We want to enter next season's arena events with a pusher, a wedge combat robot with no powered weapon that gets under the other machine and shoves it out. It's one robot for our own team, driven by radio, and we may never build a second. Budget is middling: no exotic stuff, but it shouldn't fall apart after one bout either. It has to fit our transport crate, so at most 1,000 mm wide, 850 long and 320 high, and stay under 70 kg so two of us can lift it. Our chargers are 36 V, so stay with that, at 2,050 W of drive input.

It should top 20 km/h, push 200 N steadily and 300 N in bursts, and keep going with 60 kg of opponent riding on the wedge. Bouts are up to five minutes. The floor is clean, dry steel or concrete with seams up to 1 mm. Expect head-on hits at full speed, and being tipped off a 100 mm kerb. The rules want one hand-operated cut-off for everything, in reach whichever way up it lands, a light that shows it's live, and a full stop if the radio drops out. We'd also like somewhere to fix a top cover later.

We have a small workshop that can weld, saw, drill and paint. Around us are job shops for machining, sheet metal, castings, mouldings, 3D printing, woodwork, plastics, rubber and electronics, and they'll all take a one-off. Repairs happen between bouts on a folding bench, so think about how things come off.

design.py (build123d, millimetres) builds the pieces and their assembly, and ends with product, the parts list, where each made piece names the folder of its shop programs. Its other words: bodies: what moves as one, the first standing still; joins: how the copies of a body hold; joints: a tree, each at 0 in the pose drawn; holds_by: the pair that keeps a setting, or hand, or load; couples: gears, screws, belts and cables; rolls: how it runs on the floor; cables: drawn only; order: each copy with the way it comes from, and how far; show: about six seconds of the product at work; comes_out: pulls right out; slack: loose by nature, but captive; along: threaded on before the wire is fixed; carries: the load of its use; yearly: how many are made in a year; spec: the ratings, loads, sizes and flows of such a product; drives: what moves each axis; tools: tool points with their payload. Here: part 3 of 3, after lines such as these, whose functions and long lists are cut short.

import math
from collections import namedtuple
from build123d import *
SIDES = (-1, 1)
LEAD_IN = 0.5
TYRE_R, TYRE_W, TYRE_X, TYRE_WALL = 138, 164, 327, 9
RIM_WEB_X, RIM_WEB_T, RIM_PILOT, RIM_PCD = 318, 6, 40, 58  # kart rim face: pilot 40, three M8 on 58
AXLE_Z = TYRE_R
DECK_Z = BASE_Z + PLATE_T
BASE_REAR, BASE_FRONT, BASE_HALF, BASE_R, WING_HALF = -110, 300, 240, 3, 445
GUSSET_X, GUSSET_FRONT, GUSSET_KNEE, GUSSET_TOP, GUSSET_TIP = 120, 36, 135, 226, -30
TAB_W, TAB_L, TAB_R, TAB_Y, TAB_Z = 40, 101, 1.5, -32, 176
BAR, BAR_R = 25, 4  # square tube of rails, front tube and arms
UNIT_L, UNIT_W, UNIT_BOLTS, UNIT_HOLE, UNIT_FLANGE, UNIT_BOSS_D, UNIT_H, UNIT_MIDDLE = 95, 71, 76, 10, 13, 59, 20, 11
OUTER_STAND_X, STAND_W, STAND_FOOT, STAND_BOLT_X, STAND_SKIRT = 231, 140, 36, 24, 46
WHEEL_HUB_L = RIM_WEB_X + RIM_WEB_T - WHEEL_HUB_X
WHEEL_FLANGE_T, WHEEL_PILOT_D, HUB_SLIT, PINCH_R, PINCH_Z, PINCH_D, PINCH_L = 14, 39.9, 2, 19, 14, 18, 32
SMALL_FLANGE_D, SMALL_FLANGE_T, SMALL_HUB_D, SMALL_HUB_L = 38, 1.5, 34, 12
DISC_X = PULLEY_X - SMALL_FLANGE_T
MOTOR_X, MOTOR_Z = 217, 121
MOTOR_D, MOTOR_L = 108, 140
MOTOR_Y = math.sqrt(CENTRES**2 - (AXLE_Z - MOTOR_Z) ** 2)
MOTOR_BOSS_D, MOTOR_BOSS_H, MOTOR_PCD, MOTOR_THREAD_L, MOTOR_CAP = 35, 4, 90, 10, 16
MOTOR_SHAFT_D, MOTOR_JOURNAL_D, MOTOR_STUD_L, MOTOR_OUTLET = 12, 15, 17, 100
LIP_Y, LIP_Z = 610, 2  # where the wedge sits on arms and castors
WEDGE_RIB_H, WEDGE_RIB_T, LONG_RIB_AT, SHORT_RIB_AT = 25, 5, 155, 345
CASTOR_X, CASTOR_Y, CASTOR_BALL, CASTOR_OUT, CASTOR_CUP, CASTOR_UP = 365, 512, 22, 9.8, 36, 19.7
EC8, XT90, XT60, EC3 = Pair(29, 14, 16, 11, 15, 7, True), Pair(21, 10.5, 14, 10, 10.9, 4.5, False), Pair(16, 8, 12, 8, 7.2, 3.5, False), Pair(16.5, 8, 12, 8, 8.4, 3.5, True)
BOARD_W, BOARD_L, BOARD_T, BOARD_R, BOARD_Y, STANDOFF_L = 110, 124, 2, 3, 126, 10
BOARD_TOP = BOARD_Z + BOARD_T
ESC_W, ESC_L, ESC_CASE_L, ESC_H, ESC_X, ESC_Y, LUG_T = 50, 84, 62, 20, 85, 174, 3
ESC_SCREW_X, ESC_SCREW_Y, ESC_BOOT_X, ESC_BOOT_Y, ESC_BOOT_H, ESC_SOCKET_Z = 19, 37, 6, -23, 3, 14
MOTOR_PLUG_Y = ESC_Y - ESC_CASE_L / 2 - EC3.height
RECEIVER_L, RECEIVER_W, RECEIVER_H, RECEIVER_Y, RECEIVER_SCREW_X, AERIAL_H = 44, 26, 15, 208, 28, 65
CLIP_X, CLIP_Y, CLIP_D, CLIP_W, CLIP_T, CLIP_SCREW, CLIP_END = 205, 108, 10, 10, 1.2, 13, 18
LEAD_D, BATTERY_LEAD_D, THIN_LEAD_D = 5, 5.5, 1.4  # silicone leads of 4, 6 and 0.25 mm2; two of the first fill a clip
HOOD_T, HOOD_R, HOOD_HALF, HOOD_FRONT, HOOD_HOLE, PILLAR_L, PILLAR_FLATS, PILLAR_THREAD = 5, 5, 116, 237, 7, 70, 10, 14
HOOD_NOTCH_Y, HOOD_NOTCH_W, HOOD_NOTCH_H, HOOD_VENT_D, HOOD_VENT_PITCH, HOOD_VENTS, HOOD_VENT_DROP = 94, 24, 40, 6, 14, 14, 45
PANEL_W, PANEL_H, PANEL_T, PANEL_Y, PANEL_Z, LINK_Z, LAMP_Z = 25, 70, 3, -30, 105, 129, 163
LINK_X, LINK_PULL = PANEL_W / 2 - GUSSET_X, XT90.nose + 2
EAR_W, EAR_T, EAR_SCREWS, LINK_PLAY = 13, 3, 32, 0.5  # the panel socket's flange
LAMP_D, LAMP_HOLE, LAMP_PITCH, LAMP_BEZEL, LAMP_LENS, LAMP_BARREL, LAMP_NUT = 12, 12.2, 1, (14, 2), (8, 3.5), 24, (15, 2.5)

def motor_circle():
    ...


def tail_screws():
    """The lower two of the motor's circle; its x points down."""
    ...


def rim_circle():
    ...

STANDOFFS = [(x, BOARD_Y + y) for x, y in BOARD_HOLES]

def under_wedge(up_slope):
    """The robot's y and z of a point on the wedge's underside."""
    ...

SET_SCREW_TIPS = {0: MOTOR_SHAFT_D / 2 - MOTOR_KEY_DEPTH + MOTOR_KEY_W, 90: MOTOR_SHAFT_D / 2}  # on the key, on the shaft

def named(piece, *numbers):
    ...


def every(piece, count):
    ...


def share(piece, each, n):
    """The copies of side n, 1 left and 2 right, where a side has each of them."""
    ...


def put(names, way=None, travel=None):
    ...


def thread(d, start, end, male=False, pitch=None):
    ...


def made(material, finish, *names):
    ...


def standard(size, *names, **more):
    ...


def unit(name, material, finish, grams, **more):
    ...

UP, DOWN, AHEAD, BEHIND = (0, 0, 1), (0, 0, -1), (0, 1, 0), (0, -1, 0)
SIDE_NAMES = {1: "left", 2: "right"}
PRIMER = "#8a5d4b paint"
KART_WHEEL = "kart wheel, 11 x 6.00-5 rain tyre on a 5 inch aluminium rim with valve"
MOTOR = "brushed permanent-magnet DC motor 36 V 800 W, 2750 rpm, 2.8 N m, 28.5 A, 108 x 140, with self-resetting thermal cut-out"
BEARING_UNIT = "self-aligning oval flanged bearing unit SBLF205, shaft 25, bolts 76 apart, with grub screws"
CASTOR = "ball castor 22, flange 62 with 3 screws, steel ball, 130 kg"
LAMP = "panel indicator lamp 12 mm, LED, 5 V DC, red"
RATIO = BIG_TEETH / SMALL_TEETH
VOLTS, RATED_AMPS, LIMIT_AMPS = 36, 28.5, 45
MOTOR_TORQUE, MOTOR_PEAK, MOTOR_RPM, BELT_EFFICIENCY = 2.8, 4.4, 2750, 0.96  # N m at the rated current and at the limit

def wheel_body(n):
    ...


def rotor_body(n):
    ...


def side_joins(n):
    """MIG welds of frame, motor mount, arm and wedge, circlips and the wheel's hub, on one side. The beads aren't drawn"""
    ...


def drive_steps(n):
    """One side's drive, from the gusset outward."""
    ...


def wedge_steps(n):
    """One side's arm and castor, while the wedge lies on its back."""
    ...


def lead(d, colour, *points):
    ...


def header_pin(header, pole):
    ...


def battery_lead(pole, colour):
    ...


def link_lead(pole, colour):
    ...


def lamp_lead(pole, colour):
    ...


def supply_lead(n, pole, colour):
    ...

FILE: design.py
def motor_lead(n, pole, colour):
    s = SIDES[n - 1]
    out, apart = (s, 0, 0), -s * pole * LEAD_D / 2
    high, low, outlet = DECK_Z + BAR + LEAD_D / 2 + 1, DECK_Z + CLIP_T + CLIP_D / 2, s * (MOTOR_X + MOTOR_OUTLET - 2 * apart)
    return lead(LEAD_D, colour,
                ((s * ESC_X - pole * EC3.pins / 2, MOTOR_PLUG_Y - EC3.height, DECK_Z + ESC_SOCKET_Z), BEHIND),
                ((s * GUSSET_X, HOOD_NOTCH_Y + apart, high), out), ((s * (GUSSET_X + BAR), HOOD_NOTCH_Y + apart, high), out),
                ((s * (CLIP_X - CLIP_W), CLIP_Y + apart, low), out), ((s * (CLIP_X + CLIP_W), CLIP_Y + apart, low), out),
                ((outlet, MOTOR_Y - 32, low), AHEAD), ((outlet, MOTOR_Y, MOTOR_Z - MOTOR_D / 2 - 4), UP))


def receiver_port(k):
    return 10 * k, RECEIVER_Y + 5, DECK_Z + RECEIVER_H + 8


def receiver_lead(pole, colour):
    x, y, z = receiver_port(0)
    return lead(THIN_LEAD_D, colour, (header_pin("receiver", pole), UP), ((-46 - pole, BOARD_Y - 40, BOARD_TOP + 18), (-0.4, 1, 0)), ((-50 - pole, BOARD_Y + 30, BOARD_TOP + 18), AHEAD),
                ((-18, RECEIVER_Y - 12 + pole, BOARD_TOP + 34), (1, 0.8, 0)), ((x, y + pole, z), DOWN))


def signal_lead(s):
    start = (s * (ESC_X - ESC_W / 2 + 2), RECEIVER_Y - 16, DECK_Z + 16)
    return lead(2.5, "white", (start, (-s, 0, 0)), ((s * 24, RECEIVER_Y - 2, DECK_Z + 38), (-s, 0.5, 0)), (receiver_port(s), DOWN))


POLES = ((1, "red"), (-1, "black"))
SOLDERED = ["Battery socket-1", "Socket-1", *every("Supply socket", 2), "Main fuse-1", *every("Branch fuse", 2)]
PLUGGED = {"Battery plug-1": "Battery socket-1", "Plug-1": "Socket-1",
           **{f"Supply plug-{n}": f"Supply socket-{n}" for n in SIDE_NAMES}, **{f"Motor plug-{n}": f"Speed controller-{n}" for n in SIDE_NAMES}}

product = {
    "name": "Two-wheel wedge combat robot",
    "yearly": 1,
    "pieces": {
        **made("mild steel S235", PRIMER, "Base plate", "Keel", "Cross tube", "Post", "Gusset", "Bulkhead", "Link plate", "Rail", "Front tube", "Battery tray", "Cover tab", "Arm", "Crush sleeve"),
        **made("mild steel S235", "#c8242a paint", "Axle stand", "Inner stand"),
        **made("mild steel S235", "black paint", "Motor mount", "Mount rib", "Tail plate", "Clamp ring", "Castor bracket"),
        **made("structural steel S355", "steel", "Wedge plate", "Wedge wing", "Wedge step", "Long rib", "Short rib"),
        **made("structural steel S355", "#7f9c5c paint", "Wedge cheek"),
        **made("aluminium 6061-T6", "#1e1e20 anodised aluminium", "Pulley hub"),
        **made("alloy steel 42CrMo4", "blackened steel", "Axle"),
        **made("mild steel S235", "blackened steel", "Axle spacer", "Packing sleeve"),
        **made("plywood", "pine", "Packing"),
        **made("PA12", "#d0262a plastic", "Wheel pulley"),
        **made("acetal (POM)", "white plastic", "Belt disc"),
        **made("HDPE", "#fadf2a plastic", "Lid"),
        **made("PET", "clear", "Hood"),
        **made("foam", "black foam", "Battery pad", "Side pad"),
        **made("FR4", "green plastic", "Power board"),
        "Tyre": unit(KART_WHEEL, "rubber NR", "black rubber", 1750),
        "Rim": unit(KART_WHEEL, "aluminium 6061", "aluminium", 720),
        "Wheel hub": unit("kart wheel hub, slit, bore 25 with keyway, pilot 40, three M8 on 58", "aluminium 6061", "#8c1a8c anodised aluminium", 300, threads=[
            *(thread(8, at.position + Vector(0, 0, WHEEL_HUB_L - RIM_WEB_T), at.position + Vector(0, 0, WHEEL_HUB_L - RIM_WEB_T - WHEEL_FLANGE_T)) for at in rim_circle()),
            thread(8, (-PINCH_R, -HUB_SLIT / 2, PINCH_Z), (-PINCH_R, -PINCH_L / 2, PINCH_Z))]),
        "Bearing housing": unit(BEARING_UNIT, "cast iron", "black paint", 240),
        "Bearing outer ring": unit(BEARING_UNIT, "bearing steel 100Cr6", "bright steel", 85),
        "Bearing inner ring": unit(BEARING_UNIT, "bearing steel 100Cr6", "bright steel", 75),
        "Castor housing": unit(CASTOR, "zinc steel", "zinc steel", 154.6),
        "Castor ball": unit(CASTOR, "bearing steel", "chrome", 43.5),
        "Motor": unit(MOTOR, "steel", "black paint", 2900, threads=[
            *(thread(6, at.position, at.position - Vector(0, 0, MOTOR_THREAD_L)) for at in motor_circle()),
            *(thread(6, at.position - Vector(0, 0, MOTOR_L), at.position - Vector(0, 0, MOTOR_L - MOTOR_THREAD_L)) for at in tail_screws())]),
        "Motor rotor": unit(MOTOR, "steel", "steel", 1400, threads=[thread(8, (0, 0, MOTOR_X - DISC_X), (0, 0, MOTOR_X - DISC_X - LEAD_IN + MOTOR_STUD_L), male=True)]),
        "Motor pulley": unit("timing pulley HTD 5M, 20 teeth, 25 mm belt, bore 12, keyway", "steel C45", "steel", 200, threads=[
            thread(5, (SET_SCREW_TIPS[0], 0, SMALL_HUB_L / 2), (SMALL_HUB_D / 2, 0, SMALL_HUB_L / 2)), thread(5, (0, SET_SCREW_TIPS[90], SMALL_HUB_L / 2), (0, SMALL_HUB_D / 2, SMALL_HUB_L / 2))]),
        "Belt": unit("timing belt HTD 5M, 25 wide, endless, 830 long, 166 teeth", "rubber", "#47484c rubber", 71),
        "Battery": unit("lithium-ion battery pack 10S3P 36 V 9 Ah, 90 A, with protection board, short-circuit cut-off and thermistor", "PVC", "blue plastic", 1650),
        "Speed controller": unit("reversing brushed motor speed controller 12 to 48 V, 60 A, limited to 45 A, with fan, brake, failsafe, supply leads and EC3 motor socket", "aluminium 6061", "#1e1e20 anodised aluminium", 170),
        "Receiver": unit("radio receiver 2.4 GHz, 5 V 0.1 A, with failsafe and aerial", "ABS", "black plastic", 18),
        "Battery socket": unit("EC8 socket, 120 A, soldered in", "PA6", "blue plastic", 14),
        "Battery plug": unit("EC8 cable plug, 120 A", "PA6", "blue plastic", 15),
        "Socket": unit("XT90 board socket, 90 A", "PA6", "yellow plastic", 7),
        "Plug": unit("XT90 cable plug, 90 A", "PA6", "yellow plastic", 8),
        "Supply socket": unit("XT60 board socket, 60 A", "PA6", "yellow plastic", 4),
        "Supply plug": unit("XT60 cable plug, 60 A", "PA6", "yellow plastic", 4),
        "Motor plug": unit("EC3 cable plug, 60 A", "PA6", "blue plastic", 4),
        "Link socket": unit("XT90 panel socket, 90 A, for two M3 screws", "PA6", "yellow plastic", 10),
        "Safety link": unit("removable link, XT90 loop plug, 90 A main switch", "PA6", "red plastic", 16),
        "Power lamp": unit(LAMP, "PC", "red plastic", 6, threads=[thread(LAMP_D, (0, 0, 0), (0, 0, -LAMP_BARREL), male=True, pitch=LAMP_PITCH)]),
        "Lamp nut": unit(LAMP, "brass, nickel-plated", "nickel", 1.7, threads=[thread(LAMP_D, (0, 0, 0), (0, 0, LAMP_NUT[1]), pitch=LAMP_PITCH)]),
        "Main fuse": unit("MAXI blade fuse 80 A 58 V in a solder-in holder", "PA6", "white plastic", 18),
        "Branch fuse": unit("MAXI blade fuse 40 A 58 V in a solder-in holder", "PA6", "orange plastic", 18),
        "Grommet": unit("open rubber grommet for a 20 mm notch, 20 x 15, 3 mm panel", "rubber", "black rubber", 3),
        "Cable clip": unit("nylon P-clip 10 mm, 10 wide, M4, black", "PA6", "black plastic", 1, flexible=True),
        "Standoff": unit("hexagon standoff M3 x 10, female-female, 5.5 across flats, brass", "brass", "brass", 1.8, threads=[thread(3, (0, 0, 0), (0, 0, STANDOFF_L))]),
        "Pillar": unit("hexagon standoff M6 x 70, female-female, 10 across flats, aluminium", "aluminium 6061", "aluminium", 14,
                       threads=[thread(6, (0, 0, 0), (0, 0, PILLAR_THREAD)), thread(6, (0, 0, PILLAR_L), (0, 0, PILLAR_L - PILLAR_THREAD))]),
        "Shaft circlip": unit("shaft circlip DIN 471 25 x 1.2, groove 23.9 x 1.3", "spring steel", "blackened spring steel", 1.8),
        "Pulley key": unit("parallel key DIN6885 A 8 x 7 x 40, steel C45", "steel C45", "bright steel", 17),
        "Wheel key": unit("parallel key DIN6885 A 8 x 7 x 40, steel C45", "steel C45", "bright steel", 17),
        "Motor key": unit("parallel key DIN6885 A 4 x 4 x 20, steel C45", "steel C45", "bright steel", 2.4),
        "Disc washer": unit("large washer ISO7093 M8, 24 x 2", "steel", "blackened steel", 6),
        "Arm washer": unit("large washer ISO7093 M10, 30 x 2.5", "steel", "zinc steel", 12),
        # Bolts have nylon lock nuts; screws in tapped holes take threadlocker, those of lid and hood a weak one
        **standard("CLINCH M5", "Clinch nut"),
        **standard("ISO4017 M6x12", "Tie bolt"),
        **standard("ISO4017 M8x25", "Tab bolt"),
        **standard("ISO4026 M5x8", "Set screw", "Hub screw"),
        **standard("ISO4762 M6x12", "Motor screw"),
        **standard("ISO4762 M6x30", "Draw bolt"),
        **standard("ISO4762 M8x20", "Rim screw", "Inner screw"),
        **standard("ISO4762 M8x30", "Pinch screw"),
        **standard("ISO7380 M3x6", "Board screw", "Socket screw"),
        **standard("ISO7380 M3x10", "Standoff screw"),
        **standard("ISO7380 M4x8", "Deck screw", "Castor screw"),
        **standard("ISO7380 M6x10", "Bracket screw"),
        **standard("ISO7380 M6x16", "Pillar screw"),
        **standard("ISO7380 M6x20", "Tail bolt"),
        **standard("ISO7380 M6x30", "Mount bolt"),
        **standard("ISO7380 M8x20", "Stand bolt"),
        **standard("ISO7380 M8x45", "Housing screw"),
        **standard("ISO7380 M10x45", "Wedge bolt"),
        **standard("ISO7380 M10x55", "Arm bolt"),
        **standard("ISO10642 M5x16", "Lid screw"),
        **standard("ISO10642 M6x35", "Pulley screw"),
        **standard("ISO4035 M6", "Draw nut"),
        **standard("ISO7040 M6", "Mount nut"),
        **standard("ISO7040 M8", "Tab nut", "Housing nut"),
        **standard("ISO7040 M8", "Disc nut", finish="blackened steel"),
        **standard("ISO7040 M10", "Arm nut", "Wedge nut"),
        **standard("ISO7089 M6", "Mount washer", "Tie washer", "Draw washer", "Hood washer"),
        **standard("ISO7089 M8", "Tab washer", "Stand washer", "Housing washer"),
        **standard("ISO7089 M10", "Wing washer", "Wedge washer"),
    },
    "bodies": {
        "frame": ["Base plate-1"],  # with the motor mounts, which slide in their slots only to set the belts
        **{f"{side} wheel": wheel_body(n) for n, side in SIDE_NAMES.items()},
        **{f"{side} rotor": rotor_body(n) for n, side in SIDE_NAMES.items()},
        **{f"{side} ball": [f"Castor ball-{n}"] for n, side in SIDE_NAMES.items()},
        "link": ["Safety link-1"],
    },
    "joins": [
        ["Cross tube-1", "Base plate-1", "weld"], ["Cross tube-2", "Cross tube-1", "weld"],  # two stitches of 100, one at each end of the seam
        *([piece, "Base plate-1", "weld"] for piece in ("Front tube-1", "Bulkhead-1", "Battery tray-1")), ["Link plate-1", "Gusset-1", "weld"],
        ["Long rib-1", "Wedge plate-1", "weld"], ["Short rib-1", "Wedge plate-1", "weld"],
        *side_joins(1), *side_joins(2),
        *([part, "Power board-1", "solder"] for part in SOLDERED),
        *([plug, socket, "press"] for plug, socket in PLUGGED.items()),  # held by their sprung contacts
        *([grommet, "Bulkhead-1", "snap"] for grommet in every("Grommet", 2)),
        ["Battery pad-1", "Battery tray-1", "glue"], ["Battery pad-2", "Battery-1", "glue"],  # self-adhesive, like the side pads
        *([pad, wall, "glue"] for k, wall in enumerate(("Battery tray-1", "Cross tube-2", "Bulkhead-1"), 1) for pad in share("Side pad", 2, k)),
    ],

    "joints": [
        *({"name": f"{side} wheel", "type": "hinge", "on": "frame", "moves": f"{side} wheel", "at": [SIDES[n - 1] * (OUTER_STAND_X + UNIT_MIDDLE), 0, AXLE_Z], "axis": [-1, 0, 0]} for n, side in SIDE_NAMES.items()),
        *({"name": f"{side} rotor", "type": "hinge", "on": "frame", "moves": f"{side} rotor", "at": [SIDES[n - 1] * MOTOR_X, MOTOR_Y, MOTOR_Z], "axis": [-1, 0, 0]} for n, side in SIDE_NAMES.items()),
        *({"name": f"{side} ball", "type": "ball", "on": "frame", "moves": f"{side} ball", "at": [SIDES[n - 1] * CASTOR_X, CASTOR_Y, CASTOR_BALL / 2], "axis": [-1, 0, 0],
           "slack": True} for n, side in SIDE_NAMES.items()),
        {"name": "link", "type": "slide", "on": "frame", "moves": "link", "at": [LINK_X, PANEL_Y - EAR_T, LINK_Z], "axis": list(BEHIND), "range": [0, LINK_PULL],
         "comes_out": True, "holds_by": ["Safety link-1", "Link socket-1"]},
    ],
    "couples": [{"follows": f"{side} rotor", "drive": f"{side} wheel", "between": [f"Motor pulley-{n}", f"Wheel pulley-{n}"], "belt": f"Belt-{n}"} for n, side in SIDE_NAMES.items()],
    "drives": [{"joint": f"{side} wheel", "by": [f"Motor-{n}", f"Motor rotor-{n}"], "rated": round(MOTOR_TORQUE * RATIO * BELT_EFFICIENCY, 1),
                "peak": round(MOTOR_PEAK * RATIO * BELT_EFFICIENCY, 1), "speed": round(6 * MOTOR_RPM / RATIO)} for n, side in SIDE_NAMES.items()],
    "rolls": {"along": [0, 1, 0], "wheels": [[f"{side} {joint}", f"{piece}-{n}"] for joint, piece in (("wheel", "Tyre"), ("ball.turn", "Castor ball")) for n, side in SIDE_NAMES.items()]},
    "tools": [{"on": "Wedge plate-1", "at": [0, *under_wedge(LONG_RIB_AT)], "payload_kg": 60}],  # an opponent riding on the wedge: an estimate
    "carries": [{"on": ["Wedge plate-1", *every("Wedge wing", 2)], "newtons": 600}],
    # 36 V rail, 57 A rated and 90 A peak: battery, 6 mm2 leads, EC8, 80 A main fuse, XT90 and 6 mm2 leads to the safety link and back,
    #   then a 40 A fuse and an XT60 for each speed controller. The pack's own board cuts a short ahead of the main fuse.
    #   Pulling the safety link, from the tail, is the stop: it cuts both drives, the receiver and the power lamp.
    #   Belts and pulleys have no guards, so the robot is lifted and worked on only with the link out.
    # Left and right motor, 28.5 A rated and 45 A peak: each on its own 60 A controller by an EC3 and two 4 mm2 leads, over the rail and through a clip.
    #   Each motor's thermal cut-out ends a long stall. The controllers brake by shorting the motors, and feed their own fans. There are no encoders.
    # 5 V rail, 0.5 A: fused converter on the power board, behind the link; twin leads feed the power lamp and the receiver.
    # Signals: one servo lead from the receiver to each controller; both stop when the signal is lost.
    "cables": [
        *(route(pole, colour) for route in (battery_lead, lamp_lead, receiver_lead) for pole, colour in POLES),
        *(link_lead(pole, "red") for pole in SIDES),
        *(route(n, pole, colour) for route in (supply_lead, motor_lead) for n in SIDE_NAMES for pole, colour in POLES),
        *(signal_lead(s) for s in SIDES),
    ],
    "order": [
        {"group": "tray", "steps": [put("Battery tray-1"), put(every("Clinch nut", 2), DOWN, 10)]},
        put("Base plate-1"), put(every("Keel", 4), DOWN, 20), put("Cross tube-1", UP, 50), put("Cross tube-2", UP, 50), put(every("Post", 2), UP, 20),
        put("Front tube-1", UP, 30), put(every("Gusset", 2), UP, 250), put("Bulkhead-1", UP, 100), put(every("Rail", 2), UP, 50), put("Link plate-1", (1, 0, 0), 20), put("@tray", UP, 250),
        put(every("Grommet", 2), AHEAD, 10), put(every("Cable clip", 2), UP, 20), put(named("Deck screw", 11, 12), UP, 15),
        *drive_steps(1), *drive_steps(2),
        put("Link socket-1", BEHIND, 20), put(every("Socket screw", 2), BEHIND, 10), put("Power lamp-1", BEHIND, 30), put("Lamp nut-1", AHEAD, 25),
        put(every("Standoff", len(STANDOFFS)), UP, 15), put(every("Standoff screw", len(STANDOFFS)), DOWN, 15),
        {"group": "board", "steps": [put("Power board-1"), put(SOLDERED, UP, 10)]},
        put("@board", UP, 60), put(every("Board screw", len(STANDOFFS)), UP, 10),
        put([*every("Speed controller", 2), "Receiver-1"], UP, 60), put(every("Deck screw", 10), UP, 15),
        put(every("Pillar", 4), UP, 80), put(every("Pillar screw", 4), DOWN, 20),
        put("Battery pad-1", UP, 90), put(every("Side pad", 6), UP, 90), put("Battery-1", UP, 90), put("Battery pad-2", UP, 20), put("Lid-1", UP, 20), put(every("Lid screw", 2), UP, 20),
        put(every("Motor plug", 2), BEHIND, 15), put([*every("Supply plug", 2), "Plug-1", "Battery plug-1"], UP, 20),
        put("Hood-1", UP, 80), put(every("Hood washer", 4), UP, 10), put(share("Pillar screw", 4, 2), UP, 20),
        {"group": "wedge", "steps": [put("Wedge plate-1"), put(every("Wedge wing", 2), UP, 60), put(every("Wedge step", 2), DOWN, 60), put(every("Wedge cheek", 2), DOWN, 150),
                                     put(["Long rib-1", "Short rib-1"], DOWN, 80), *wedge_steps(1), *wedge_steps(2)]},
        put("@wedge", AHEAD, 250),
        put(every("Wing washer", 4), DOWN, 10), put(every("Arm bolt", 4), DOWN, 60), put(every("Arm washer", 4), UP, 30), put(every("Arm nut", 4), UP, 30),
        put("Safety link-1", BEHIND, 20),
    ],
    "show": [
        {"light": True, "seconds": 0.4},
        {"move": {"roll": 900}, "seconds": 1.4},
        {"move": {"roll": -300}, "seconds": 2},
        {"move": {"roll": 1000}, "seconds": 1.4},
        {"move": {"link": LINK_PULL}, "light": False, "seconds": 0.8},
    ],
    "spec": {"grams": 60000, "size": [2 * WING_HALF, LIP_Y + TYRE_R, TAB_Z + TAB_L], "volts": VOLTS, "watts": round(2 * VOLTS * RATED_AMPS, -1)},
}
